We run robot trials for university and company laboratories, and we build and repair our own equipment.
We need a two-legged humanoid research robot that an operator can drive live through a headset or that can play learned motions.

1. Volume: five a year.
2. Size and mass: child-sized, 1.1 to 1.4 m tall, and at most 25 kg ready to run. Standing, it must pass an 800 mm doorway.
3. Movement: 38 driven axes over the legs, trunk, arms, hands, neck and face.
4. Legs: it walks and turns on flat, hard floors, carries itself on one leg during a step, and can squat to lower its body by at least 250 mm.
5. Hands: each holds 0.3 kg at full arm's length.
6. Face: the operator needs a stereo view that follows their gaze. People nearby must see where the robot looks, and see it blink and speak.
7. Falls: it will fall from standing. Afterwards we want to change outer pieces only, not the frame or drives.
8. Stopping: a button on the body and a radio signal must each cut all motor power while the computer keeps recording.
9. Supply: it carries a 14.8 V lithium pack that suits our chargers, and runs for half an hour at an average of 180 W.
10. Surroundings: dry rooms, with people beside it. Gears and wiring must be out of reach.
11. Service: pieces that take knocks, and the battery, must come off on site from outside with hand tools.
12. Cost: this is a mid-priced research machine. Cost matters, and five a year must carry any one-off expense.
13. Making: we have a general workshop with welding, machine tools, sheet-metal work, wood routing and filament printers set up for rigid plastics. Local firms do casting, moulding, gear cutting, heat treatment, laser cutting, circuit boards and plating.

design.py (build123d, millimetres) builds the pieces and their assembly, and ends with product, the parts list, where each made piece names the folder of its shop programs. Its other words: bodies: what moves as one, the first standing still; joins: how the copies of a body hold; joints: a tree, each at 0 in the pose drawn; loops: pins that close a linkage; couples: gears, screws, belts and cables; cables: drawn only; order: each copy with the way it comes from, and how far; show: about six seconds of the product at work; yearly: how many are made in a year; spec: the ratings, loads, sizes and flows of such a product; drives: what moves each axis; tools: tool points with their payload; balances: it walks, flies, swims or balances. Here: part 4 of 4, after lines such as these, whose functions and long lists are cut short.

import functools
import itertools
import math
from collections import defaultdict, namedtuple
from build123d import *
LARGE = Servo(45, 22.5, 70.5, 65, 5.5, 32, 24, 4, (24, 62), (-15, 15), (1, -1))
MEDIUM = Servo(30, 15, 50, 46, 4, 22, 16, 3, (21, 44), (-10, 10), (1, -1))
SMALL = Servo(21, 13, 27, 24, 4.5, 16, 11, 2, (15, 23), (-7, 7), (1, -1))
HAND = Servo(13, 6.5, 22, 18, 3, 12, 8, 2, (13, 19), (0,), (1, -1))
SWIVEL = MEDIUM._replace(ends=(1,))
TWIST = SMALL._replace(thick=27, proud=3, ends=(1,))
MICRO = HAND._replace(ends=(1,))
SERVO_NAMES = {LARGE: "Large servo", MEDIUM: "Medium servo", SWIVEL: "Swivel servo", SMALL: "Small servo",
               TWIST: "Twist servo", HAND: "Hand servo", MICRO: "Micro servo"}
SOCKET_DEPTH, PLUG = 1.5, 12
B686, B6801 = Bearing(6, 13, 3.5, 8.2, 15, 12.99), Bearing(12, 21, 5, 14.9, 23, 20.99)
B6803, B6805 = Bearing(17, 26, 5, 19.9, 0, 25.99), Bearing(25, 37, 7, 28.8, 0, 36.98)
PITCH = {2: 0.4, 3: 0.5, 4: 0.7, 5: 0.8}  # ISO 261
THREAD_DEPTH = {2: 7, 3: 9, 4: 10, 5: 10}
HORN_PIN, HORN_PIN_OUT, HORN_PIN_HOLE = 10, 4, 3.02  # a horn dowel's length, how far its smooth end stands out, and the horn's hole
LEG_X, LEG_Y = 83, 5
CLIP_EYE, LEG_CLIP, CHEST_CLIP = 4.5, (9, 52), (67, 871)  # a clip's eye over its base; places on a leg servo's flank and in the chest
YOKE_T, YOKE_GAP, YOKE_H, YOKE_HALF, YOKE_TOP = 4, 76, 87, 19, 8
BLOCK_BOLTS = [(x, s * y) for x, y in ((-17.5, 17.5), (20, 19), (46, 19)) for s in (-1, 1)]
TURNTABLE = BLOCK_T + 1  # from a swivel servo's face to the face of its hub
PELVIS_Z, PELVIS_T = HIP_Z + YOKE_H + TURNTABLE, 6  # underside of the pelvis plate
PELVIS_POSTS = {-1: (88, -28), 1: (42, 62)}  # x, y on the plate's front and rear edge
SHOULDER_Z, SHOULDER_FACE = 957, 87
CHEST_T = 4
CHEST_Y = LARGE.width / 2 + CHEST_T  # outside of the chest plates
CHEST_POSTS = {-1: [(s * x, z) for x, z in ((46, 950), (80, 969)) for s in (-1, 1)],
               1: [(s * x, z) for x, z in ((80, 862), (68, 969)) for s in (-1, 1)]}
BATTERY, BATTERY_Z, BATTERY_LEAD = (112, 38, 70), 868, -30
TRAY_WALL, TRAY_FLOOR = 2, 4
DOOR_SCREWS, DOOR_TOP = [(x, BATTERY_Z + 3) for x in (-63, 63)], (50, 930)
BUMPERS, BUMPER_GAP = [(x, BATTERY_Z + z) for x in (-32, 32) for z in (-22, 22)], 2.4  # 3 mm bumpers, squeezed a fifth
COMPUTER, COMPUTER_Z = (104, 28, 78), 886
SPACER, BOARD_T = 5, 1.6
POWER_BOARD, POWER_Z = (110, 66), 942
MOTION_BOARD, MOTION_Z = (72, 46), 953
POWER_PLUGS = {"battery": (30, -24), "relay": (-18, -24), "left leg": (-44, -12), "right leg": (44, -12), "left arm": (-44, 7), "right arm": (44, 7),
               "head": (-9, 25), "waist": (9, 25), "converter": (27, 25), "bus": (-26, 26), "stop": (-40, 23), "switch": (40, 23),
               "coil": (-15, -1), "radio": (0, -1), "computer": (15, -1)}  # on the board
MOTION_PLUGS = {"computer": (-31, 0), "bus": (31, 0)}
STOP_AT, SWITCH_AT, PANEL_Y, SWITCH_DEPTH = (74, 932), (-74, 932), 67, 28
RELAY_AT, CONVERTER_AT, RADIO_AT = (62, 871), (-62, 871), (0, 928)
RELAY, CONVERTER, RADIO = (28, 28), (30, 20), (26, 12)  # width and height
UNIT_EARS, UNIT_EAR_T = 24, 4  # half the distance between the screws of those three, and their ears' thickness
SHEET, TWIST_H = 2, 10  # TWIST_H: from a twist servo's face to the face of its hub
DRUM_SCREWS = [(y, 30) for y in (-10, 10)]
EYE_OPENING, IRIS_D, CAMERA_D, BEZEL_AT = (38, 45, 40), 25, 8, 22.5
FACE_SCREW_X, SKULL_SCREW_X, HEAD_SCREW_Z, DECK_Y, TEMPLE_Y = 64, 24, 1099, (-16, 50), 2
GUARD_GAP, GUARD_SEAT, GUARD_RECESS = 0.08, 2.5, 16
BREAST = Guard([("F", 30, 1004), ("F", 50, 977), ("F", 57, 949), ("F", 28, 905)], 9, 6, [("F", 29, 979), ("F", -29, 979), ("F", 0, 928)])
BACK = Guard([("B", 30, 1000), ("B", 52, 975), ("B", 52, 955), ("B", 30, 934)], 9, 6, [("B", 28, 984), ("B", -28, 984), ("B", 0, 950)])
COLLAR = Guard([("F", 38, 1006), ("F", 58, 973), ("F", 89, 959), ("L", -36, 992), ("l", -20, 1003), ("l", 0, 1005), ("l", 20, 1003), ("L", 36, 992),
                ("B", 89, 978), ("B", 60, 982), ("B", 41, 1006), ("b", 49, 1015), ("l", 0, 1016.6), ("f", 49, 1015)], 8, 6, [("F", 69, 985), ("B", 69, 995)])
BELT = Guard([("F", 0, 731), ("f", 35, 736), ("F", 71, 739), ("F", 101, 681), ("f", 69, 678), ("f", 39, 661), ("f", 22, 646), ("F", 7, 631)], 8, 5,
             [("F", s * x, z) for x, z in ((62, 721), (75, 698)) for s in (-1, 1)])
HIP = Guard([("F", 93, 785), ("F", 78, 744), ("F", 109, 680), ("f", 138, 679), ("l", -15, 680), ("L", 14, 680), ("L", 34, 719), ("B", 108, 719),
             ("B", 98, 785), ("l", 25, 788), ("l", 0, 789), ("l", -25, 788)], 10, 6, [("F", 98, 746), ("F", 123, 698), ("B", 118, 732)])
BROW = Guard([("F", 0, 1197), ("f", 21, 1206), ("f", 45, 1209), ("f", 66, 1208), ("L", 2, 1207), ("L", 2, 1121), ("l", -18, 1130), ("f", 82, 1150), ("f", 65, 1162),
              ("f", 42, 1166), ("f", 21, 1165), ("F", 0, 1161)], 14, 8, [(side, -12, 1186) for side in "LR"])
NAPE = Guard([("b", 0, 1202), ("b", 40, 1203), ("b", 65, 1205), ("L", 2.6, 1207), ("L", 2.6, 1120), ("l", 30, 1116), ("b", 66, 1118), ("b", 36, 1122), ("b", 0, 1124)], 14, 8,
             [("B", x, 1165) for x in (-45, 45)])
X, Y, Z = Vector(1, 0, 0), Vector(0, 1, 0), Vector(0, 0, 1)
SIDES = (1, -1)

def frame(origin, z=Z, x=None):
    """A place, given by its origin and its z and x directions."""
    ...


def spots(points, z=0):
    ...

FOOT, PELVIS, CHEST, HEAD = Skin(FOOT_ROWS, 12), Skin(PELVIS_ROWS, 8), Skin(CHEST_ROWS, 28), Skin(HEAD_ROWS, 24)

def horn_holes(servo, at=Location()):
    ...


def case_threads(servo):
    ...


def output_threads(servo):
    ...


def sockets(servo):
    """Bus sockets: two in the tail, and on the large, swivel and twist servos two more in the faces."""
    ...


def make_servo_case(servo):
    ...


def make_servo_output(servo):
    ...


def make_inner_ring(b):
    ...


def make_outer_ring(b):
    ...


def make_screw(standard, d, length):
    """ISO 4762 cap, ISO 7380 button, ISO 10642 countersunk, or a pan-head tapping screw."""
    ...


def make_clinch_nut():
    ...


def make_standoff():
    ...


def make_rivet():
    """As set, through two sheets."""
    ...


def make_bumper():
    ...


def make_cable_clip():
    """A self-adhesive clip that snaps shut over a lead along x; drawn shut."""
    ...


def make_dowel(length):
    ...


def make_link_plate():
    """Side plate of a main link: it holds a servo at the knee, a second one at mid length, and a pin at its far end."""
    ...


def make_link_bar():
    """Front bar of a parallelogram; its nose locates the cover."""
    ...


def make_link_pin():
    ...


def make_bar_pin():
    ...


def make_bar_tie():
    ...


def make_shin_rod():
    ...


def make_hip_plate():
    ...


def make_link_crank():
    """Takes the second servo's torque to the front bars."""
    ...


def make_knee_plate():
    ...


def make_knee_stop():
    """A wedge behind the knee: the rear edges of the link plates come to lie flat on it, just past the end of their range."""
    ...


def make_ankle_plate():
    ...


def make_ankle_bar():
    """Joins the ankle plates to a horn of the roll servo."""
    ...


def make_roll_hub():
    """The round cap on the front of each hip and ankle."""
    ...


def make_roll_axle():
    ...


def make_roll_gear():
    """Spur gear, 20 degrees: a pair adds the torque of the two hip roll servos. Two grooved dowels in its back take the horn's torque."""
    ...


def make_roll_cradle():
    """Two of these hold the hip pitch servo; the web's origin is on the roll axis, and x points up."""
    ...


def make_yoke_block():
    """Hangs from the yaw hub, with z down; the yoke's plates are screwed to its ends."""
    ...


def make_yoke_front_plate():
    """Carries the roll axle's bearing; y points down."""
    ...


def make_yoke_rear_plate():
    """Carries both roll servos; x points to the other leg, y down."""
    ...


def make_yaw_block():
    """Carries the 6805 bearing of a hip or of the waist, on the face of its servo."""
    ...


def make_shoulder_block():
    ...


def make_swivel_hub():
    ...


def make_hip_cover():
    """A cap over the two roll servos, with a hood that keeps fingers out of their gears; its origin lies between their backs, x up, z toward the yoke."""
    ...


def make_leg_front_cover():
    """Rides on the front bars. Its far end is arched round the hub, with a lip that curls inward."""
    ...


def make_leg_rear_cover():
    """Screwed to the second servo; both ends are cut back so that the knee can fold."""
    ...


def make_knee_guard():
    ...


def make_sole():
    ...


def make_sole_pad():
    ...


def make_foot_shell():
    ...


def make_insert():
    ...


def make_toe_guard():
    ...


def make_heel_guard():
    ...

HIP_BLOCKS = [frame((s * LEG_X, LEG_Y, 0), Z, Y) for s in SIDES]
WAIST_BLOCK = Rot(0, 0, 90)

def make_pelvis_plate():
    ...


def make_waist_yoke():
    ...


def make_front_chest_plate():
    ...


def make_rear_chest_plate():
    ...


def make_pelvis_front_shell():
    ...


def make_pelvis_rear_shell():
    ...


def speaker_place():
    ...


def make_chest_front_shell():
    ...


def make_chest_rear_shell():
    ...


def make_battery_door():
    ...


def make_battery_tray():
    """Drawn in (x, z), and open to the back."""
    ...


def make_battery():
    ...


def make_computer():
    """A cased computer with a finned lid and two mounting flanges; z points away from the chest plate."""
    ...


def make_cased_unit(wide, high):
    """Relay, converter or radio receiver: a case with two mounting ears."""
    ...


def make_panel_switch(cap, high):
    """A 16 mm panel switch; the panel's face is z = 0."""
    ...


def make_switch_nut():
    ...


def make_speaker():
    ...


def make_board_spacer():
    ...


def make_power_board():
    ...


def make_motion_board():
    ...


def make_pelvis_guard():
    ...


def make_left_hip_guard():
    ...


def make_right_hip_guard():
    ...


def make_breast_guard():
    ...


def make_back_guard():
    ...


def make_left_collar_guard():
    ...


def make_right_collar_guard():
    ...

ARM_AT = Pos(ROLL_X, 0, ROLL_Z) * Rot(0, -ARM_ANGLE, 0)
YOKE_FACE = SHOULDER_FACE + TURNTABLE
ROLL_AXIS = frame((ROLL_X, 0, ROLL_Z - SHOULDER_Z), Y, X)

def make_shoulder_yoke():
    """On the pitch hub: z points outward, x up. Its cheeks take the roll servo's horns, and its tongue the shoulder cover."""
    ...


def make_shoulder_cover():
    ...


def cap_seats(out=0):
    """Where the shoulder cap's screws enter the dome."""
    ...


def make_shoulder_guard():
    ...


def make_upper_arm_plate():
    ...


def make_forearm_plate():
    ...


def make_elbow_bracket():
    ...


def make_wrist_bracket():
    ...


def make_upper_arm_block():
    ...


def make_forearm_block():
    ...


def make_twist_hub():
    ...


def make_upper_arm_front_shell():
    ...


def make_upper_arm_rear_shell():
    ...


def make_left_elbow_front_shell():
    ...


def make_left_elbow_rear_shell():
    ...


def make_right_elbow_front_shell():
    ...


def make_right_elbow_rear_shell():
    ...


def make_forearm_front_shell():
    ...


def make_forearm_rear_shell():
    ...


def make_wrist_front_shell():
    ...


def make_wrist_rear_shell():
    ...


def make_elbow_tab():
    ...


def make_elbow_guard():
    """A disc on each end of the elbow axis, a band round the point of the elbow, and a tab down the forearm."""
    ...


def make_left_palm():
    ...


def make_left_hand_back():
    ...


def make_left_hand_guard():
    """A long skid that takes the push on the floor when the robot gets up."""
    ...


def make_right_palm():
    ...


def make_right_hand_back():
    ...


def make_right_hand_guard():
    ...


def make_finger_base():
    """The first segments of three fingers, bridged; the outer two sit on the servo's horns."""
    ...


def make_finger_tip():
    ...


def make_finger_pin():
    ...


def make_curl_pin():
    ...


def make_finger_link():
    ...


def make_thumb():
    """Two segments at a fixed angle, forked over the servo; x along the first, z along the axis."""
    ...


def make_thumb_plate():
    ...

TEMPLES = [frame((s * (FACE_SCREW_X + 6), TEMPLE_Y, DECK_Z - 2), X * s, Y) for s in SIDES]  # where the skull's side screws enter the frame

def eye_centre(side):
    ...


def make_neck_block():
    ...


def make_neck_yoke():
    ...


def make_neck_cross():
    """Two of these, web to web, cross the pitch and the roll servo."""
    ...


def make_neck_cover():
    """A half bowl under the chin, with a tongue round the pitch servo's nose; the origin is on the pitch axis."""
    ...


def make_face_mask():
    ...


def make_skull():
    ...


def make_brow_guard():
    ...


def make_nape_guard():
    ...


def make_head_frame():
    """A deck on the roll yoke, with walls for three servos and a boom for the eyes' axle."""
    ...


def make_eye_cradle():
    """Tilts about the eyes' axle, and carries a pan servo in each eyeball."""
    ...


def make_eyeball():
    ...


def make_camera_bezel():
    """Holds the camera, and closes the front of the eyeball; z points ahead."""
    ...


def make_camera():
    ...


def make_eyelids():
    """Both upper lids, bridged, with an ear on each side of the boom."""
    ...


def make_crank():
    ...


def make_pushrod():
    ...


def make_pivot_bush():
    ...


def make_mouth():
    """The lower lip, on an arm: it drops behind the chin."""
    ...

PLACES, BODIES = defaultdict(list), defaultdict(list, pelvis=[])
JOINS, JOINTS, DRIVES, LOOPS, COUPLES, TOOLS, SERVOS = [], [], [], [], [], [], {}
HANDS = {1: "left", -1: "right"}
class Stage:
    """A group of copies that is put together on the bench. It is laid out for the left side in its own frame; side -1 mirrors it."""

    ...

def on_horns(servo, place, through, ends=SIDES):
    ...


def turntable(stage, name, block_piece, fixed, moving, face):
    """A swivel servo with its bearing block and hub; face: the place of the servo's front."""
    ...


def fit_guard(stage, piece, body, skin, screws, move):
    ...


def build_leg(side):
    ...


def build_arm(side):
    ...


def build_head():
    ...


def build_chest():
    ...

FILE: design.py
def build_robot():
    robot, top = Stage("robot"), PELVIS_Z + PELVIS_T
    robot.put("Pelvis plate", "pelvis", Pos(0, 0, PELVIS_Z))
    waist = robot.aside("waist drive")
    yaw = turntable(waist, "waist yaw", "Yaw block", "pelvis", "waist", Pos(0, 0, top) * WAIST_BLOCK)
    robot.take(waist, Z * 70)
    robot.screws("Cap screw M3x12", "pelvis", [Pos(0, 0, PELVIS_Z) * WAIST_BLOCK * p * Rot(180, 0, 0) for p in spots(BLOCK_BOLTS)])
    for side, place in zip(SIDES, HIP_BLOCKS):
        robot.take(build_leg(side), -Z * 70)
        robot.screws("Cap screw M3x12", "pelvis", [Pos(0, 0, top) * place * p for p in spots(BLOCK_BOLTS)])
    robot.put("Waist yoke", "waist", web := Pos(0, 0, top + TURNTABLE) * WAIST_BLOCK, Z * 50)
    robot.screws("Button screw M3x16", "waist", horn_holes(SWIVEL, web * Pos(0, 0, YOKE_T)))
    # Each waist axis has its whole range only with the other centred: turned 30 degrees, the chest bows 20 and doesn't lean back
    robot.axis("waist yaw", "pelvis", "waist", web.position, Z, (-45, 45), yaw)
    chest, pitch_at, tilt_at = build_chest()
    robot.take(chest, Z * 60)
    robot.screws("Button screw M4x10", "waist", on_horns(LARGE, pitch_at, YOKE_T))

    # Shells and guards of the trunk.
    halves = {-1: robot.aside("breastplate"), 1: robot.aside("backplate")}
    front = halves[-1].put("Chest front shell", "chest")
    JOINS.append([halves[-1].put("Speaker", "chest", speaker_place(), Plane(speaker_place()).z_dir * -20), front, "glue"])
    halves[1].put("Chest rear shell", "chest")
    for piece, (x, z) in (("Stop button", STOP_AT), ("Main switch", SWITCH_AT)):
        halves[1].put(piece, "chest", frame((x, PANEL_Y, z), Y), Y * 50)
        halves[1].put("Switch nut", "chest", frame((x, PANEL_Y - 3, z), -Y), -Y * 35)
    for way, half in halves.items():
        robot.take(half, Y * way * 120)
        robot.screws("Button screw M3x8", "chest", [frame((x, way * (CHEST_Y + 4), z), Y * way) for x, z in CHEST_POSTS[way]], 70)
    for way, piece in ((-1, "Pelvis front shell"), (1, "Pelvis rear shell")):
        robot.put(piece, "pelvis", Location(), Y * way * 120)
        x, y = PELVIS_POSTS[way]
        robot.screws("Button screw M3x10", "pelvis", [frame((s * x, y + way * 3, top - PELVIS_T / 2), Y * way) for s in SIDES], 70)
    fit_guard(robot, "Pelvis guard", "pelvis", PELVIS, BELT.screws, -Y * 40)
    fit_guard(robot, "Breast guard", "chest", CHEST, BREAST.screws, -Y * 40)
    fit_guard(robot, "Back guard", "chest", CHEST, BACK.screws, Y * 40)
    for side in SIDES:
        flank = Stage("flank", side=side)
        flank.steps = robot.steps
        fit_guard(flank, flank.handed("hip guard"), "pelvis", PELVIS, HIP.screws, X * 90)
        arm = build_arm(side)
        flank.take(arm, Vector(50, 0, -30))
        shoulder = Pos(0, 0, SHOULDER_Z)
        flank.screws("Button screw M3x8", "shoulder", on_horns(MEDIUM, shoulder * ROLL_AXIS, SHEET))
        flank.put("Shoulder cover", "shoulder", shoulder, X * 8, Z * 70, even="y")
        flank.screws("Button screw M3x6", "shoulder", [shoulder * frame((YOKE_FACE + SHEET + 4, y, z), X) for y, z in DRUM_SCREWS], 70)
        flank.put("Shoulder guard", "shoulder", shoulder, Vector(30, 0, 50), even="y")
        flank.screws("Tapping screw 4.8x13", "shoulder", [shoulder * p for p in cap_seats(GUARD_SEAT)], 25)
        fit_guard(flank, flank.handed("collar guard"), "chest", CHEST, COLLAR.screws, Z * 70)

    robot.take(build_head(), Z * 50)
    robot.screws("Cap screw M2x8", "head", on_horns(SMALL, tilt_at, SHEET))
    robot.put("Face", "head", Location(), -Y * 90)
    robot.screws("Tapping screw 2.9x13", "head", [frame((s * FACE_SCREW_X, DECK_Y[0] + 4, HEAD_SCREW_Z), Y) for s in SIDES])
    robot.put("Skull", "head", Location(), Y * 200)
    robot.screws("Tapping screw 2.9x13", "head", [frame((s * SKULL_SCREW_X, DECK_Y[1] + 4, HEAD_SCREW_Z), Y) for s in SIDES], 55)
    robot.screws("Tapping screw 2.9x13", "head", [p * Pos(0, 0, 4) for p in TEMPLES])
    fit_guard(robot, "Brow guard", "head", HEAD, BROW.screws, -Y * 110)
    fit_guard(robot, "Nape guard", "head", HEAD, NAPE.screws, Y * 110)
    robot.put("Battery", "chest", Pos(0, CHEST_Y + TRAY_FLOOR + BATTERY[1] / 2, BATTERY_Z), Y * 80)
    hatch = robot.aside("hatch")
    door = hatch.put("Battery door", "chest")
    bumpers = [frame((x, CHEST_Y + TRAY_FLOOR + BATTERY[1] + BUMPER_GAP, z), Y) for x, z in BUMPERS]
    JOINS.extend([bumper, door, "glue"] for bumper in hatch.screws("Bumper", "chest", bumpers, -10))
    robot.take(hatch, Y * 40)
    robot.screws("Button screw M3x8", "chest", [frame((x, CHEST_Y + TRAY_FLOOR + BATTERY[1] - 1, z), Y) for x, z in DOOR_SCREWS], 25)
    return robot.steps


ORDER = build_robot()


# ================================================================ Cables
# Sleeved flat leads with keyed plugs, from socket to socket: thickness, from, points on the way and the body that each moves with, to
# Clips hold the long leads of the legs; the short ones hang between their plugs, inside the shells. Plugs and sleeves aren't drawn
LEG_LEADS = [
    (3, "leg", {"chest": [(-30, 52, 922), (-13, 38, 909), (-11, 20, 905), (-16, 13, 871), (-27, 8, 838)], "pelvis": [(-36, 37, 819), (-14, 43, 817)]}, "hip yaw"),
    (3, "hip yaw", {"pelvis": [(-17, 68, 781), (-30, 76, 771), (-25, 76, 744)], "hip yoke": [(-17, 72, 733)]}, "hip roll"),  # a slack bow behind the pelvis plate
    (3, "hip roll", {"hip yoke": [(-16, 98, 688)]}, "hip roll 2"),
    (3, "hip roll", {"hip yoke": [(11, 53, 726), (36, 32, 734)], "hip": [(46, 5, 708)]}, "hip pitch"),
    (3, "hip pitch", {"hip": [(-47, 1, 688), (-48, 8, 658)], "hip block": [(-42, 22, 632), (-20, 14, 620)], "thigh": [(-3, -6, 598)]}, "thigh 2"),
    (3, "thigh 2", {"thigh": [(6, 20, 592), (10, 31, 584), (9, 27, 560), (10, 31, 514), (9, 22, 484), (2, -1, 477)]}, "thigh"),
    (3, "thigh", {"thigh": [(-5, 20, 471), (-10, 29, 462), (-9, 27, 442)], "shin": [(-9, 27, 292), (-11, 30, 271), (-5, 23, 263)]}, "shin"),
    (3, "shin", {"shin": [(6, -2, 260), (12, 22, 248), (10, 28, 221), (9, 27, 174), (8, 30, 152), (4, 21, 144)]}, "shin 2"),
    (3, "shin 2", {"shin": [(2, -1, 132)], "ankle": [(-2, 44, 116), (-2, 59, 81)], "foot": [(2, 53, 48)]}, "ankle roll"),
]
SHOULDER_LEADS = [
    (2.5, "arm", {"chest": [(51, 57, 960), (52, 49, 981), (50, 18, 985), (32, 9, 961), (28, 3, 934)]}, "shoulder pitch"),
    (2.5, "shoulder pitch", {"chest": [(24, -16, 932), (44, -18, 951), (64, -19, 943), (90, -50, 919), (99, -24, 890)], "shoulder": [(100, -16, 907), (103, -18, 924)], "upper arm": [(116, 5, 925), (125, 19, 897), (133, 19, 881)]}, "shoulder roll"),
]
ARM_LEADS = [
    (2.5, "shoulder roll", {"upper arm": [(8, -2, -63)]}, "arm twist"),
    (2.5, "arm twist", {"upper arm": [(-10, 14, -70), (-24, 14, -83), (-21, -7, -104)], "elbow": [(-19, 4, -119), (-11, 2, -133)]}, "elbow"),
    (2.5, "elbow", {"elbow": [(16, 13, -134), (17, 21, -147), (18, 8, -175)], "forearm": [(17, 1, -210), (10, -14, -238), (11, 12, -266), (8, 6, -287)]}, "forearm twist"),
    (2.5, "forearm twist", {"forearm": [(-6, -9, -289), (-20, -11, -302), (-21, 8, -324)], "wrist": [(-17, 2, -342), (-9, 0, -355)]}, "wrist"),
    (2, "wrist", {"wrist": [(11, 8, -359), (15, 14, -367), (14, 2, -388)], "hand": [(7, -8, -416), (4, 4, -434)]}, "fingers"),
    (2, "fingers", {"hand": [(-3, -7, -434)]}, "thumb"),
]
TRUNK_LEADS = [
    (4, "pack", {}, "battery"),
    (4, "relay", {"chest": [(30, 61, 916), (61, 52, 909), (63, 41, 908)]}, "relay contact"),
    (1.5, "coil", {"chest": [(30, 54, 938), (56, 42, 934), (78, 30, 914), (78, 14, 902)]}, "relay coil"),
    (2.5, "converter", {"chest": [(-35, 56, 958), (-56, 46, 938), (-68, 29, 907), (-64, 7, 903)]}, "converter unit"),
    (2, "radio", {"chest": [(-6, 58, 951), (-17, 48, 975), (-22, 21, 989), (-12, 6, 948)]}, "radio unit"),
    (1.5, "stop", {"chest": [(55, 52, 959), (63, 33, 949), (71, 31, 938)]}, "stop button"),
    (1.5, "switch", {"chest": [(-49, 53, 965), (-65, 36, 952), (-72, 30, 940)]}, "main switch"),
    (2, "computer", {"chest": [(-24, 56, 952), (-34, 48, 980), (-38, 0, 990), (-40, -38, 980), (-38, -42, 945)]}, "computer supply"),
    (2, "bus", {"chest": [(34, 54, 977), (35, 32, 995), (39, -23, 990), (39, -46, 973), (33, -53, 959)]}, "motion bus"),
    (2, "motion computer", {"chest": [(-27, -54, 941)]}, "computer serial"),
    (1.2, "speaker", {"chest": [(2, -38, 982), (3, -42, 950)]}, "computer audio"),
    (2.5, "waist", {"chest": [(-15, 57, 975), (-28, 25, 991), (-23, 14, 958), (-6, 10, 919)]}, "waist pitch"),
    (2.5, "waist pitch", {"chest": [(43, 7, 865), (45, 19, 832)], "pelvis": [(30, 46, 801), (42, 31, 756), (32, 54, 737), (18, 60, 736)]}, "waist yaw"),
    (2.5, "head", {"chest": [(16, 55, 971), (35, 30, 990), (38, 17, 990)]}, "neck yaw"),
    (2.5, "neck yaw", {"chest": [(-8, 3, 965), (-22, 4, 981), (-19, 7, 1006)], "neck cross": [(-25, 17, 1031), (-17, 36, 1039)]}, "neck pitch"),
    (2.5, "neck pitch", {"neck cross": [(9, 37, 1034), (33, 21, 1055), (37, 7, 1058)]}, "neck roll"),
    (2, "neck roll", {"neck cross": [(40, 8, 1076)], "head": [(50, 24, 1092), (34, 38, 1124)]}, "eyelids"),
    (2, "eyelids", {"head": [(0, 38, 1132)]}, "eye tilt"),
    (2, "eye tilt", {"head": [(-37, 34, 1134), (-44, 23, 1131), (-45, -6, 1129)]}, "right eye pan"),
    (2, "right eye pan", {"eye cradle": [(-26, -16, 1138), (0, -12, 1141), (26, -16, 1138)]}, "left eye pan"),
    (2, "left eye pan", {"head": [(38, -17, 1117), (38, -26, 1091), (35, -37, 1065)]}, "mouth"),
    (1.2, "left camera", {"left eye": [(44, -59, 1131)], "head": [(48, -26, 1133), (55, 16, 1103), (47, 23, 1067)], "chest": [(22, 13, 1030), (21, -19, 1008), (19, -37, 971)]}, "computer USB 1"),
    (1.2, "right camera", {"right eye": [(-42, -60, 1132)], "head": [(-48, -30, 1132), (-56, 16, 1102), (-40, 16, 1066)], "chest": [(-26, 8, 1024), (-22, -18, 1004), (-14, -38, 978)]}, "computer USB 2"),
]
PAIRS = ("stop", "switch", "coil", "speaker")  # these are two single cores, side by side


def terminals():
    """Where leads end: the body, and the places of its sockets."""
    inner, face = CHEST_T - CHEST_Y, CHEST_Y + SPACER + BOARD_T
    ports = {"supply": -38, "serial": -24, "USB 2": -10, "audio": 4, "USB 1": 18}
    chest = {name: frame((-x, face, POWER_Z + y), Y) for name, (x, y) in POWER_PLUGS.items()}
    chest |= {f"motion {name}": frame((x, -face, MOTION_Z + y), -Y) for name, (x, y) in MOTION_PLUGS.items()}
    chest |= {f"computer {name}": Pos(x, -CHEST_Y - SPACER - 12, COMPUTER_Z + COMPUTER[2] / 2) for name, x in ports.items()}
    chest |= {name: Pos(x + dx, inner + dy, z + UNIT_EARS - 6) for name, (x, z), dx, dy in
              (("relay contact", RELAY_AT, 0, 20), ("relay coil", RELAY_AT, 10, 22), ("converter unit", CONVERTER_AT, 0, 12))}
    chest |= {name: frame((x, PANEL_Y - SWITCH_DEPTH, z), -Y) for name, (x, z) in (("stop button", STOP_AT), ("main switch", SWITCH_AT))}
    chest |= {"pack": Pos(BATTERY_LEAD, CHEST_Y + TRAY_FLOOR + BATTERY[1] - 6, BATTERY_Z + BATTERY[2] / 2),
              "radio unit": frame((RADIO_AT[0], inner + RADIO[1], RADIO_AT[1]), Y), "speaker": speaker_place() * frame((0, 0, -5), -Z)}
    found = {name: ("chest", [place]) for name, place in chest.items()}
    found |= {name: (body, [at * p * Pos(0, 0, -SOCKET_DEPTH) for p in sockets(kind)]) for name, (kind, body, at) in SERVOS.items()}
    return found | {f"{hand} camera": (f"{hand} eye", [eye_centre(s) * frame((0, 5 - BEZEL_AT, 0), Y)]) for s, hand in HANDS.items()}


def lay(stage, leads):
    """Each lead leaves its nearest socket squarely, and runs smoothly through its points."""
    def plug(name, toward):
        name = f"left {name}" if stage.side else name
        body, places = TERMINALS[name]
        place = min(places, key=lambda p: ((p * Pos(0, 0, PLUG)).position - toward).length)
        on_board = name in POWER_PLUGS or name.startswith("motion")
        return [(body, (place * Pos(0, 0, z)).position, Plane(place).z_dir) for z in (0, PLUG)[:1 + on_board]]

    for d, start, way, end in leads:
        inner = [(body, (stage.place * Pos(*p)).position, None) for body, points in way.items() for p in points]
        near = inner or [(None, Vector())]
        stops = plug(start, near[0][1]) + inner + [(body, p, -out) for body, p, out in plug(end, near[-1][1])[::-1]]
        for k, (body, p, heading) in enumerate(stops):
            if heading is None:
                before, after = p - stops[k - 1][1], stops[k + 1][1] - p
                clipped = any(((clip * Pos(0, 0, CLIP_EYE)).position - p).length < 0.1 for clip in PLACES["Cable clip"])
                stops[k] = body, p, -Z if clipped else (before / before.length ** 2 + after / after.length ** 2).normalized()
        cores = {"black": Vector()}
        if start in PAIRS:
            across = (inner[0][1] - stops[0][1]).cross(inner[1][1] - inner[0][1]).normalized() * d / 2
            cores = {"black": -across, "red": across}
        for colour, shift in cores.items():
            through = [[stage.named(body), stage.mirrored(p + shift), stage.mirrored(heading)] for body, p, heading in stops]
            yield {"d": d, "finish": f"{colour} rubber", "through": through}


TERMINALS = terminals()
CABLES = list(lay(Stage("trunk"), TRUNK_LEADS))
for side in SIDES:
    for origin, table in ((Pos(LEG_X, LEG_Y, 0), LEG_LEADS), (Location(), SHOULDER_LEADS), (ARM_AT, ARM_LEADS)):
        CABLES += lay(Stage("limb", origin, side), table)


# ================================================================ Parts list
BLUE, WHITE, GREY, DARK = "#4aa5d4 plastic", "#e6e3e0 plastic", "#a39b98 plastic", "#3a3634 plastic"
SHELLS = """Skull, Chest front shell, Chest rear shell, Battery door, Pelvis front shell, Pelvis rear shell, Leg front cover, Leg rear cover, Foot shell,
    Shoulder cover, Upper arm front shell, Upper arm rear shell, Left elbow front shell, Left elbow rear shell, Right elbow front shell, Right elbow rear shell,
    Forearm front shell, Forearm rear shell, Wrist front shell, Wrist rear shell, Left palm, Right palm, Left hand back, Right hand back"""
GUARDS = """Brow guard, Nape guard, Breast guard, Back guard, Left collar guard, Right collar guard, Shoulder guard, Elbow guard, Elbow tab, Left hand guard,
    Right hand guard, Pelvis guard, Left hip guard, Right hip guard, Knee guard, Toe guard, Heel guard"""
MADE = [
    (SHELLS, "PETG", BLUE), (GUARDS, "PETG", WHITE), ("Eyeball", "PETG", "white plastic"),
    ("Face, Mouth, Eyelids, Neck cover, Finger base, Finger tip, Thumb, Thumb plate", "PETG", GREY),
    ("Head frame, Eye cradle, Crank, Camera bezel, Battery tray, Hip cover", "PETG", DARK),
    ("Link plate, Link bar", "aluminium 7075-T6", "black anodised aluminium"),
    ("""Link crank, Hip plate, Knee plate, Knee stop, Ankle plate, Sole, Pelvis plate, Front chest plate, Rear chest plate, Ankle bar, Yaw block, Shoulder block,
        Yoke block, Yoke front plate, Yoke rear plate, Upper arm block, Forearm block, Neck block, Upper arm plate, Forearm plate,
        Bar tie, Shin rod""", "aluminium 6061-T6", "black anodised aluminium"),
    ("Roll hub", "aluminium 6061-T6", "#8f8a88 anodised aluminium"), ("Roll axle, Swivel hub, Twist hub, Board spacer", "aluminium 6061-T6", "aluminium"),
    ("Roll cradle, Waist yoke, Shoulder yoke, Elbow bracket, Wrist bracket, Neck yoke, Neck cross", "aluminium 5052-H32", "black anodised aluminium"),
    ("Link pin, Bar pin, Finger pin, Curl pin", "stainless steel 303", "stainless steel"), ("Pushrod", "stainless steel 304", "stainless steel"),
    ("Finger link", "phosphor bronze", "bronze"),
    ("Roll gear", "alloy steel 42CrMo4", "blackened steel"), ("Pivot bush", "brass C360", "brass"), ("Sole pad", "rubber NR", "black rubber"),
    ("Power board, Motion board", "FR4", "green plastic"),
]
SERVO_DATA = {  # catalogue name, grams of case and of output
    LARGE: ("serial bus servo 32 N m 14.8 V, double shaft, steel spur gears, 12-bit absolute encoder", 327, 60),
    MEDIUM: ("serial bus servo 11.3 N m 14.8 V, double shaft, steel spur gears, 12-bit absolute encoder", 146, 24),
    SWIVEL: ("serial bus servo 11.3 N m 14.8 V, single shaft, steel spur gears, 12-bit absolute encoder", 154, 16),
    SMALL: ("serial bus servo 4 N m 14.8 V, double shaft, steel spur gears, 12-bit absolute encoder", 53, 9),
    TWIST: ("serial bus servo 4 N m 14.8 V, single shaft, steel spur gears, 12-bit absolute encoder", 56, 6),
    HAND: ("serial bus mini servo 1 N m 7.4 V, double shaft, 12-bit absolute encoder", 19, 4),
    MICRO: ("serial bus micro servo 0.2 N m 7.4 V, 12-bit absolute encoder", 10, 2),
}
SCREW_KINDS = {"Cap": "ISO4762", "Button": "ISO7380", "Countersunk": "ISO10642", "Tapping": "TAPPING"}


def tapped(threads):
    return [{"male": False, "d": d, "pitch": PITCH[d], "from": list(p.position), "to": list((p * Pos(0, 0, -THREAD_DEPTH[d])).position)} for p, d in threads]


def parts_list():
    pieces = {name.strip(): {"folder": name.strip().lower().replace(" ", "_"), "material": material, "finish": finish}
              for names, material, finish in MADE for name in names.split(",")}
    for kind, (bought, case, output) in SERVO_DATA.items():
        pieces[f"{SERVO_NAMES[kind]} case"] = {"bought": bought, "material": "aluminium", "finish": "black paint", "grams": case, "threads": tapped(case_threads(kind))}
        pieces[f"{SERVO_NAMES[kind]} output"] = {"bought": bought, "material": "steel", "finish": "steel", "grams": output, "threads": tapped(output_threads(kind))}
    for name in PLACES:
        kind, *words = name.split()
        if words[:1] == ["screw"]:
            pieces[name] = {"bought": f"{SCREW_KINDS[kind]} {words[1]}", "finish": "blackened steel" if kind == "Cap" or "2.2" in name else "zinc steel"}
        elif kind == "Pin":
            pieces[name] = {"bought": f"ISO2338 {words[0]}"}
        elif kind == "Bearing":
            flanged = {"F686": ("flanged ball bearing F686 6x13x3.5", 0.5, 1.7), "F6801": ("flanged ball bearing F6801ZZ 12x21x5", 1.8, 5.2)}.get(words[0])
            pieces[name] = {"bought": flanged[0], "material": "steel", "finish": "steel", "grams": flanged[1 + ("outer" in words)]} if flanged else {"bought": f"BEARING {words[0]}"}
    barrel = {"d": 16, "pitch": 1}
    unit = lambda bought, grams, finish="black plastic", **more: {"bought": bought, "material": "plastic", "finish": finish, "grams": grams, **more}
    return pieces | {
        "Insert M3": {"bought": "INSERT M3x6"},
        "Clinch nut M4": {"bought": "CLINCH M4"},
        "Standoff M3": {"bought": "STANDOFF M3x6"},
        "Rivet 3x4": {"bought": "RIVET 3x4"},
        "Bumper": {"bought": "FOOT 10x3"},
        "Anchor pin": {"bought": "grooved pin ISO 8741 3x8", "material": "steel", "finish": "steel", "grams": 0.4},
        "Horn dowel": {"bought": "half-grooved dowel pin ISO 8745 3x10", "material": "steel", "finish": "steel", "grams": 0.55},
        "Eye axle": {"bought": "centre-grooved pin ISO 8742 3x14", "material": "steel", "finish": "steel", "grams": 0.8},
        "Cable clip": unit("self-adhesive nylon cable clip 12 x 12", 0.4),
        "Battery": unit("lithium-ion battery pack 4S3P 14.8 V 9 Ah, 90 A, with protection board and thermistor", 640),
        "Computer": unit("embedded computer 9 to 20 V 15 W with heat sink, wireless link and audio output", 330, "black paint"),
        "Motor relay": unit("power relay 80 A, coil 15 V 2 W", 45),
        "Servo converter": unit("DC-DC converter 14.8 V to 7.4 V 15 A", 60, "aluminium"),
        "Radio stop": unit("radio stop receiver 15 V with relay contact", 20),
        "Stop button": unit("emergency stop button 16 mm, latching, 3 A", 22, "red plastic", threads=[{"male": True, **barrel, "from": [0, 0, 0], "to": [0, 0, -12]}]),
        "Main switch": unit("latching push switch 16 mm, 5 A", 15, threads=[{"male": True, **barrel, "from": [0, 0, 0], "to": [0, 0, -12]}]),
        "Switch nut": unit("panel nut M16x1", 2, threads=[{"male": False, **barrel, "from": [0, 0, 0], "to": [0, 0, 3]}]),
        "Speaker": unit("speaker 20 mm 8 ohm 2 W", 5),
        "Camera": unit("USB camera module 8 mm 5 V", 2),
    }


def move(seconds, limbs, **others):
    POSE.update({f"{hand} {name}": angle for name, angle in limbs.items() for hand in HANDS.values()})
    POSE.update({name.replace("_", " "): angle for name, angle in others.items()})
    return {"move": dict(POSE), "seconds": seconds}


POSE = {drive["joint"]: 0 for drive in DRIVES}

SHOW = [
    move(0.7, {"shoulder roll": 14}, neck_yaw=35, left_eye_pan=30, right_eye_pan=-10, eyelids=70),
    move(0.7, {"arm twist": 80, "forearm twist": -80, "fingers": -25}, neck_yaw=0, left_eye_pan=0, right_eye_pan=0, eyelids=0),
    move(1.2, {"thigh": 42, "shin": 42, "hip pitch": 8, "shoulder pitch": 45, "shoulder roll": 0, "elbow": 35}, waist_pitch=20, neck_pitch=15, eye_tilt=12),
    move(0.5, {"fingers": 5, "thumb": 14, "wrist": 20}),
    move(1.2, {"thigh": 10, "shin": 10, "hip pitch": 0, "shoulder pitch": 30, "shoulder roll": 10, "elbow": 80}, waist_pitch=0, waist_yaw=25, neck_pitch=0, neck_roll=12, eye_tilt=0, mouth=25),
    move(0.6, {}, left_hip_roll=7, right_hip_roll=-7, left_ankle_roll=-7, right_ankle_roll=7, neck_roll=0, mouth=0),
    move(0.8, {}, left_thigh=50, left_shin=35, left_hip_yaw=20, right_hip_yaw=10, waist_yaw=0),
    move(0.8, {"hip roll": 0, "ankle roll": 0}, left_thigh=14, left_shin=0),
]

if __name__ == "__main__":
    def copies(name, piece):
        return [place * piece for place in PLACES[name]]

    assembly = Compound(children=[
        *copies("Skull", make_skull()),  # Skull
        *copies("Chest front shell", make_chest_front_shell()),  # Chest front shell
        *copies("Chest rear shell", make_chest_rear_shell()),  # Chest rear shell
        *copies("Battery door", make_battery_door()),  # Battery door
        *copies("Pelvis front shell", make_pelvis_front_shell()),  # Pelvis front shell
        *copies("Pelvis rear shell", make_pelvis_rear_shell()),  # Pelvis rear shell
        *copies("Leg front cover", make_leg_front_cover()),  # Leg front cover
        *copies("Leg rear cover", make_leg_rear_cover()),  # Leg rear cover
        *copies("Foot shell", make_foot_shell()),  # Foot shell
        *copies("Shoulder cover", make_shoulder_cover()),  # Shoulder cover
        *copies("Upper arm front shell", make_upper_arm_front_shell()),  # Upper arm front shell
        *copies("Upper arm rear shell", make_upper_arm_rear_shell()),  # Upper arm rear shell
        *copies("Left elbow front shell", make_left_elbow_front_shell()),  # Left elbow front shell
        *copies("Left elbow rear shell", make_left_elbow_rear_shell()),  # Left elbow rear shell
        *copies("Right elbow front shell", make_right_elbow_front_shell()),  # Right elbow front shell
        *copies("Right elbow rear shell", make_right_elbow_rear_shell()),  # Right elbow rear shell
        *copies("Forearm front shell", make_forearm_front_shell()),  # Forearm front shell
        *copies("Forearm rear shell", make_forearm_rear_shell()),  # Forearm rear shell
        *copies("Wrist front shell", make_wrist_front_shell()),  # Wrist front shell
        *copies("Wrist rear shell", make_wrist_rear_shell()),  # Wrist rear shell
        *copies("Left palm", make_left_palm()),  # Left palm
        *copies("Right palm", make_right_palm()),  # Right palm
        *copies("Left hand back", make_left_hand_back()),  # Left hand back
        *copies("Right hand back", make_right_hand_back()),  # Right hand back
        *copies("Brow guard", make_brow_guard()),  # Brow guard
        *copies("Nape guard", make_nape_guard()),  # Nape guard
        *copies("Breast guard", make_breast_guard()),  # Breast guard
        *copies("Back guard", make_back_guard()),  # Back guard
        *copies("Left collar guard", make_left_collar_guard()),  # Left collar guard
        *copies("Right collar guard", make_right_collar_guard()),  # Right collar guard
        *copies("Shoulder guard", make_shoulder_guard()),  # Shoulder guard
        *copies("Elbow guard", make_elbow_guard()),  # Elbow guard
        *copies("Elbow tab", make_elbow_tab()),  # Elbow tab
        *copies("Left hand guard", make_left_hand_guard()),  # Left hand guard
        *copies("Right hand guard", make_right_hand_guard()),  # Right hand guard
        *copies("Pelvis guard", make_pelvis_guard()),  # Pelvis guard
        *copies("Left hip guard", make_left_hip_guard()),  # Left hip guard
        *copies("Right hip guard", make_right_hip_guard()),  # Right hip guard
        *copies("Knee guard", make_knee_guard()),  # Knee guard
        *copies("Toe guard", make_toe_guard()),  # Toe guard
        *copies("Heel guard", make_heel_guard()),  # Heel guard
        *copies("Eyeball", make_eyeball()),  # Eyeball
        *copies("Face", make_face_mask()),  # Face
        *copies("Mouth", make_mouth()),  # Mouth
        *copies("Eyelids", make_eyelids()),  # Eyelids
        *copies("Neck cover", make_neck_cover()),  # Neck cover
        *copies("Finger base", make_finger_base()),  # Finger base
        *copies("Finger tip", make_finger_tip()),  # Finger tip
        *copies("Thumb", make_thumb()),  # Thumb
        *copies("Thumb plate", make_thumb_plate()),  # Thumb plate
        *copies("Head frame", make_head_frame()),  # Head frame
        *copies("Eye cradle", make_eye_cradle()),  # Eye cradle
        *copies("Crank", make_crank()),  # Crank
        *copies("Camera bezel", make_camera_bezel()),  # Camera bezel
        *copies("Battery tray", make_battery_tray()),  # Battery tray
        *copies("Hip cover", make_hip_cover()),  # Hip cover
        *copies("Link plate", make_link_plate()),  # Link plate
        *copies("Link bar", make_link_bar()),  # Link bar
        *copies("Link crank", make_link_crank()),  # Link crank
        *copies("Hip plate", make_hip_plate()),  # Hip plate
        *copies("Knee plate", make_knee_plate()),  # Knee plate
        *copies("Knee stop", make_knee_stop()),  # Knee stop
        *copies("Ankle plate", make_ankle_plate()),  # Ankle plate
        *copies("Sole", make_sole()),  # Sole
        *copies("Pelvis plate", make_pelvis_plate()),  # Pelvis plate
        *copies("Front chest plate", make_front_chest_plate()),  # Front chest plate
        *copies("Rear chest plate", make_rear_chest_plate()),  # Rear chest plate
        *copies("Ankle bar", make_ankle_bar()),  # Ankle bar
        *copies("Yaw block", make_yaw_block()),  # Yaw block
        *copies("Shoulder block", make_shoulder_block()),  # Shoulder block
        *copies("Yoke block", make_yoke_block()),  # Yoke block
        *copies("Yoke front plate", make_yoke_front_plate()),  # Yoke front plate
        *copies("Yoke rear plate", make_yoke_rear_plate()),  # Yoke rear plate
        *copies("Upper arm block", make_upper_arm_block()),  # Upper arm block
        *copies("Forearm block", make_forearm_block()),  # Forearm block
        *copies("Neck block", make_neck_block()),  # Neck block
        *copies("Upper arm plate", make_upper_arm_plate()),  # Upper arm plate
        *copies("Forearm plate", make_forearm_plate()),  # Forearm plate
        *copies("Bar tie", make_bar_tie()),  # Bar tie
        *copies("Shin rod", make_shin_rod()),  # Shin rod
        *copies("Roll hub", make_roll_hub()),  # Roll hub
        *copies("Roll axle", make_roll_axle()),  # Roll axle
        *copies("Swivel hub", make_swivel_hub()),  # Swivel hub
        *copies("Twist hub", make_twist_hub()),  # Twist hub
        *copies("Board spacer", make_board_spacer()),  # Board spacer
        *copies("Roll cradle", make_roll_cradle()),  # Roll cradle
        *copies("Waist yoke", make_waist_yoke()),  # Waist yoke
        *copies("Shoulder yoke", make_shoulder_yoke()),  # Shoulder yoke
        *copies("Elbow bracket", make_elbow_bracket()),  # Elbow bracket
        *copies("Wrist bracket", make_wrist_bracket()),  # Wrist bracket
        *copies("Neck yoke", make_neck_yoke()),  # Neck yoke
        *copies("Neck cross", make_neck_cross()),  # Neck cross
        *copies("Link pin", make_link_pin()),  # Link pin
        *copies("Bar pin", make_bar_pin()),  # Bar pin
        *copies("Finger pin", make_finger_pin()),  # Finger pin
        *copies("Curl pin", make_curl_pin()),  # Curl pin
        *copies("Pushrod", make_pushrod()),  # Pushrod
        *copies("Finger link", make_finger_link()),  # Finger link
        *copies("Roll gear", make_roll_gear()),  # Roll gear
        *copies("Pivot bush", make_pivot_bush()),  # Pivot bush
        *copies("Sole pad", make_sole_pad()),  # Sole pad
        *copies("Power board", make_power_board()),  # Power board
        *copies("Motion board", make_motion_board()),  # Motion board
        *copies("Large servo case", make_servo_case(LARGE)),  # Large servo case
        *copies("Large servo output", make_servo_output(LARGE)),  # Large servo output
        *copies("Medium servo case", make_servo_case(MEDIUM)),  # Medium servo case
        *copies("Medium servo output", make_servo_output(MEDIUM)),  # Medium servo output
        *copies("Swivel servo case", make_servo_case(SWIVEL)),  # Swivel servo case
        *copies("Swivel servo output", make_servo_output(SWIVEL)),  # Swivel servo output
        *copies("Small servo case", make_servo_case(SMALL)),  # Small servo case
        *copies("Small servo output", make_servo_output(SMALL)),  # Small servo output
        *copies("Twist servo case", make_servo_case(TWIST)),  # Twist servo case
        *copies("Twist servo output", make_servo_output(TWIST)),  # Twist servo output
        *copies("Hand servo case", make_servo_case(HAND)),  # Hand servo case
        *copies("Hand servo output", make_servo_output(HAND)),  # Hand servo output
        *copies("Micro servo case", make_servo_case(MICRO)),  # Micro servo case
        *copies("Micro servo output", make_servo_output(MICRO)),  # Micro servo output
        *copies("Cap screw M3x12", make_screw("ISO4762", 3, 12)),  # Cap screw M3x12
        *copies("Bearing 6805 outer ring", make_outer_ring(B6805)),  # Bearing 6805 outer ring
        *copies("Bearing 6805 inner ring", make_inner_ring(B6805)),  # Bearing 6805 inner ring
        *copies("Button screw M3x10", make_screw("ISO7380", 3, 10)),  # Button screw M3x10
        *copies("Countersunk screw M3x16", make_screw("ISO10642", 3, 16)),  # Countersunk screw M3x16
        *copies("Pin 3x10", make_dowel(10)),  # Pin 3x10
        *copies("Cap screw M3x16", make_screw("ISO4762", 3, 16)),  # Cap screw M3x16
        *copies("Button screw M4x12", make_screw("ISO7380", 4, 12)),  # Button screw M4x12
        *copies("Button screw M3x20", make_screw("ISO7380", 3, 20)),  # Button screw M3x20
        *copies("Button screw M4x10", make_screw("ISO7380", 4, 10)),  # Button screw M4x10
        *copies("Bearing F6801 outer ring", make_outer_ring(B6801)),  # Bearing F6801 outer ring
        *copies("Bearing F6801 inner ring", make_inner_ring(B6801)),  # Bearing F6801 inner ring
        *copies("Bearing F686 outer ring", make_outer_ring(B686)),  # Bearing F686 outer ring
        *copies("Bearing F686 inner ring", make_inner_ring(B686)),  # Bearing F686 inner ring
        *copies("Button screw M4x6", make_screw("ISO7380", 4, 6)),  # Button screw M4x6
        *copies("Button screw M4x8", make_screw("ISO7380", 4, 8)),  # Button screw M4x8
        *copies("Cap screw M5x20", make_screw("ISO4762", 5, 20)),  # Cap screw M5x20
        *copies("Tapping screw 2.9x19", make_screw("TAPPING", 2.9, 19)),  # Tapping screw 2.9x19
        *copies("Button screw M4x16", make_screw("ISO7380", 4, 16)),  # Button screw M4x16
        *copies("Tapping screw 4.8x13", make_screw("TAPPING", 4.8, 13)),  # Tapping screw 4.8x13
        *copies("Countersunk screw M3x10", make_screw("ISO10642", 3, 10)),  # Countersunk screw M3x10
        *copies("Countersunk screw M4x12", make_screw("ISO10642", 4, 12)),  # Countersunk screw M4x12
        *copies("Button screw M3x16", make_screw("ISO7380", 3, 16)),  # Button screw M3x16
        *copies("Button screw M3x8", make_screw("ISO7380", 3, 8)),  # Button screw M3x8
        *copies("Cap screw M2x12", make_screw("ISO4762", 2, 12)),  # Cap screw M2x12
        *copies("Bearing 6803 outer ring", make_outer_ring(B6803)),  # Bearing 6803 outer ring
        *copies("Bearing 6803 inner ring", make_inner_ring(B6803)),  # Bearing 6803 inner ring
        *copies("Cap screw M2x14", make_screw("ISO4762", 2, 14)),  # Cap screw M2x14
        *copies("Cap screw M2x8", make_screw("ISO4762", 2, 8)),  # Cap screw M2x8
        *copies("Tapping screw 2.9x9.5", make_screw("TAPPING", 2.9, 9.5)),  # Tapping screw 2.9x9.5
        *copies("Tapping screw 2.9x13", make_screw("TAPPING", 2.9, 13)),  # Tapping screw 2.9x13
        *copies("Tapping screw 2.2x6.5", make_screw("TAPPING", 2.2, 6.5)),  # Tapping screw 2.2x6.5
        *copies("Tapping screw 4.8x32", make_screw("TAPPING", 4.8, 32)),  # Tapping screw 4.8x32
        *copies("Button screw M3x6", make_screw("ISO7380", 3, 6)),  # Button screw M3x6
        *copies("Tapping screw 2.2x9.5", make_screw("TAPPING", 2.2, 9.5)),  # Tapping screw 2.2x9.5
        *copies("Insert M3", make_insert()),  # Insert M3
        *copies("Clinch nut M4", make_clinch_nut()),  # Clinch nut M4
        *copies("Standoff M3", make_standoff()),  # Standoff M3
        *copies("Rivet 3x4", make_rivet()),  # Rivet 3x4
        *copies("Bumper", make_bumper()),  # Bumper
        *copies("Anchor pin", make_dowel(8)),  # Anchor pin
        *copies("Horn dowel", make_dowel(HORN_PIN)),  # Horn dowel
        *copies("Eye axle", make_dowel(14)),  # Eye axle
        *copies("Cable clip", make_cable_clip()),  # Cable clip
        *copies("Battery", make_battery()),  # Battery
        *copies("Computer", make_computer()),  # Computer
        *copies("Motor relay", make_cased_unit(*RELAY)),  # Motor relay
        *copies("Servo converter", make_cased_unit(*CONVERTER)),  # Servo converter
        *copies("Radio stop", make_cased_unit(*RADIO)),  # Radio stop
        *copies("Stop button", make_panel_switch(24, 20)),  # Stop button
        *copies("Main switch", make_panel_switch(14, 11)),  # Main switch
        *copies("Switch nut", make_switch_nut()),  # Switch nut
        *copies("Speaker", make_speaker()),  # Speaker
        *copies("Camera", make_camera()),  # Camera
    ])

product = {
    "name": "Bipedal humanoid research robot",
    "yearly": 5,
    "pieces": parts_list(),
    "bodies": dict(BODIES),
    "joins": JOINS,
    "joints": JOINTS,
    "loops": LOOPS,
    "couples": COUPLES,
    "drives": DRIVES,
    "tools": TOOLS,
    "balances": True,
    "order": ORDER,
    # Supply rails. Each servo holds its own driver and absolute encoder; none has a brake.
    #   Pack, 14.8 V, 90 A: battery, XT60 plug, two 30 A main fuses on the power board.
    #   Motors, 14.8 V, 60 A: through the 80 A relay and, in series, a transistor switch on the power board.
    #     One line through the stop button and the radio stop feeds the relay's coil and the switch. Either cuts all drives.
    #     Each leg 20 A, each arm 10 A, waist and neck 12 A: a fused chain (supply and RS-485) from servo to servo.
    #     The legs' leads have four cores; those of arms and trunk have two more for the small servos. Each is drawn as one lead
    #   Small servos, 7.4 V, 6 A: from the motor rail through a 10 A fuse, the converter and a 6.3 A fuse to the hands, eyes, lids and mouth.
    #   Logic, 14.8 V, 3 A: ahead of the relay, through its fuse and the main switch to the computer.
    #   5 V, 1 A: from the computer to the motion board (controller, inertial sensor, five RS-485 drivers), the two USB cameras and the speaker.
    "cables": CABLES,
    "show": SHOW,
    "spec": {"size": [None, None, 1240], "grams": 20400, "volts": 14.8, "watts": 180, "run_hours": 0.5},
}
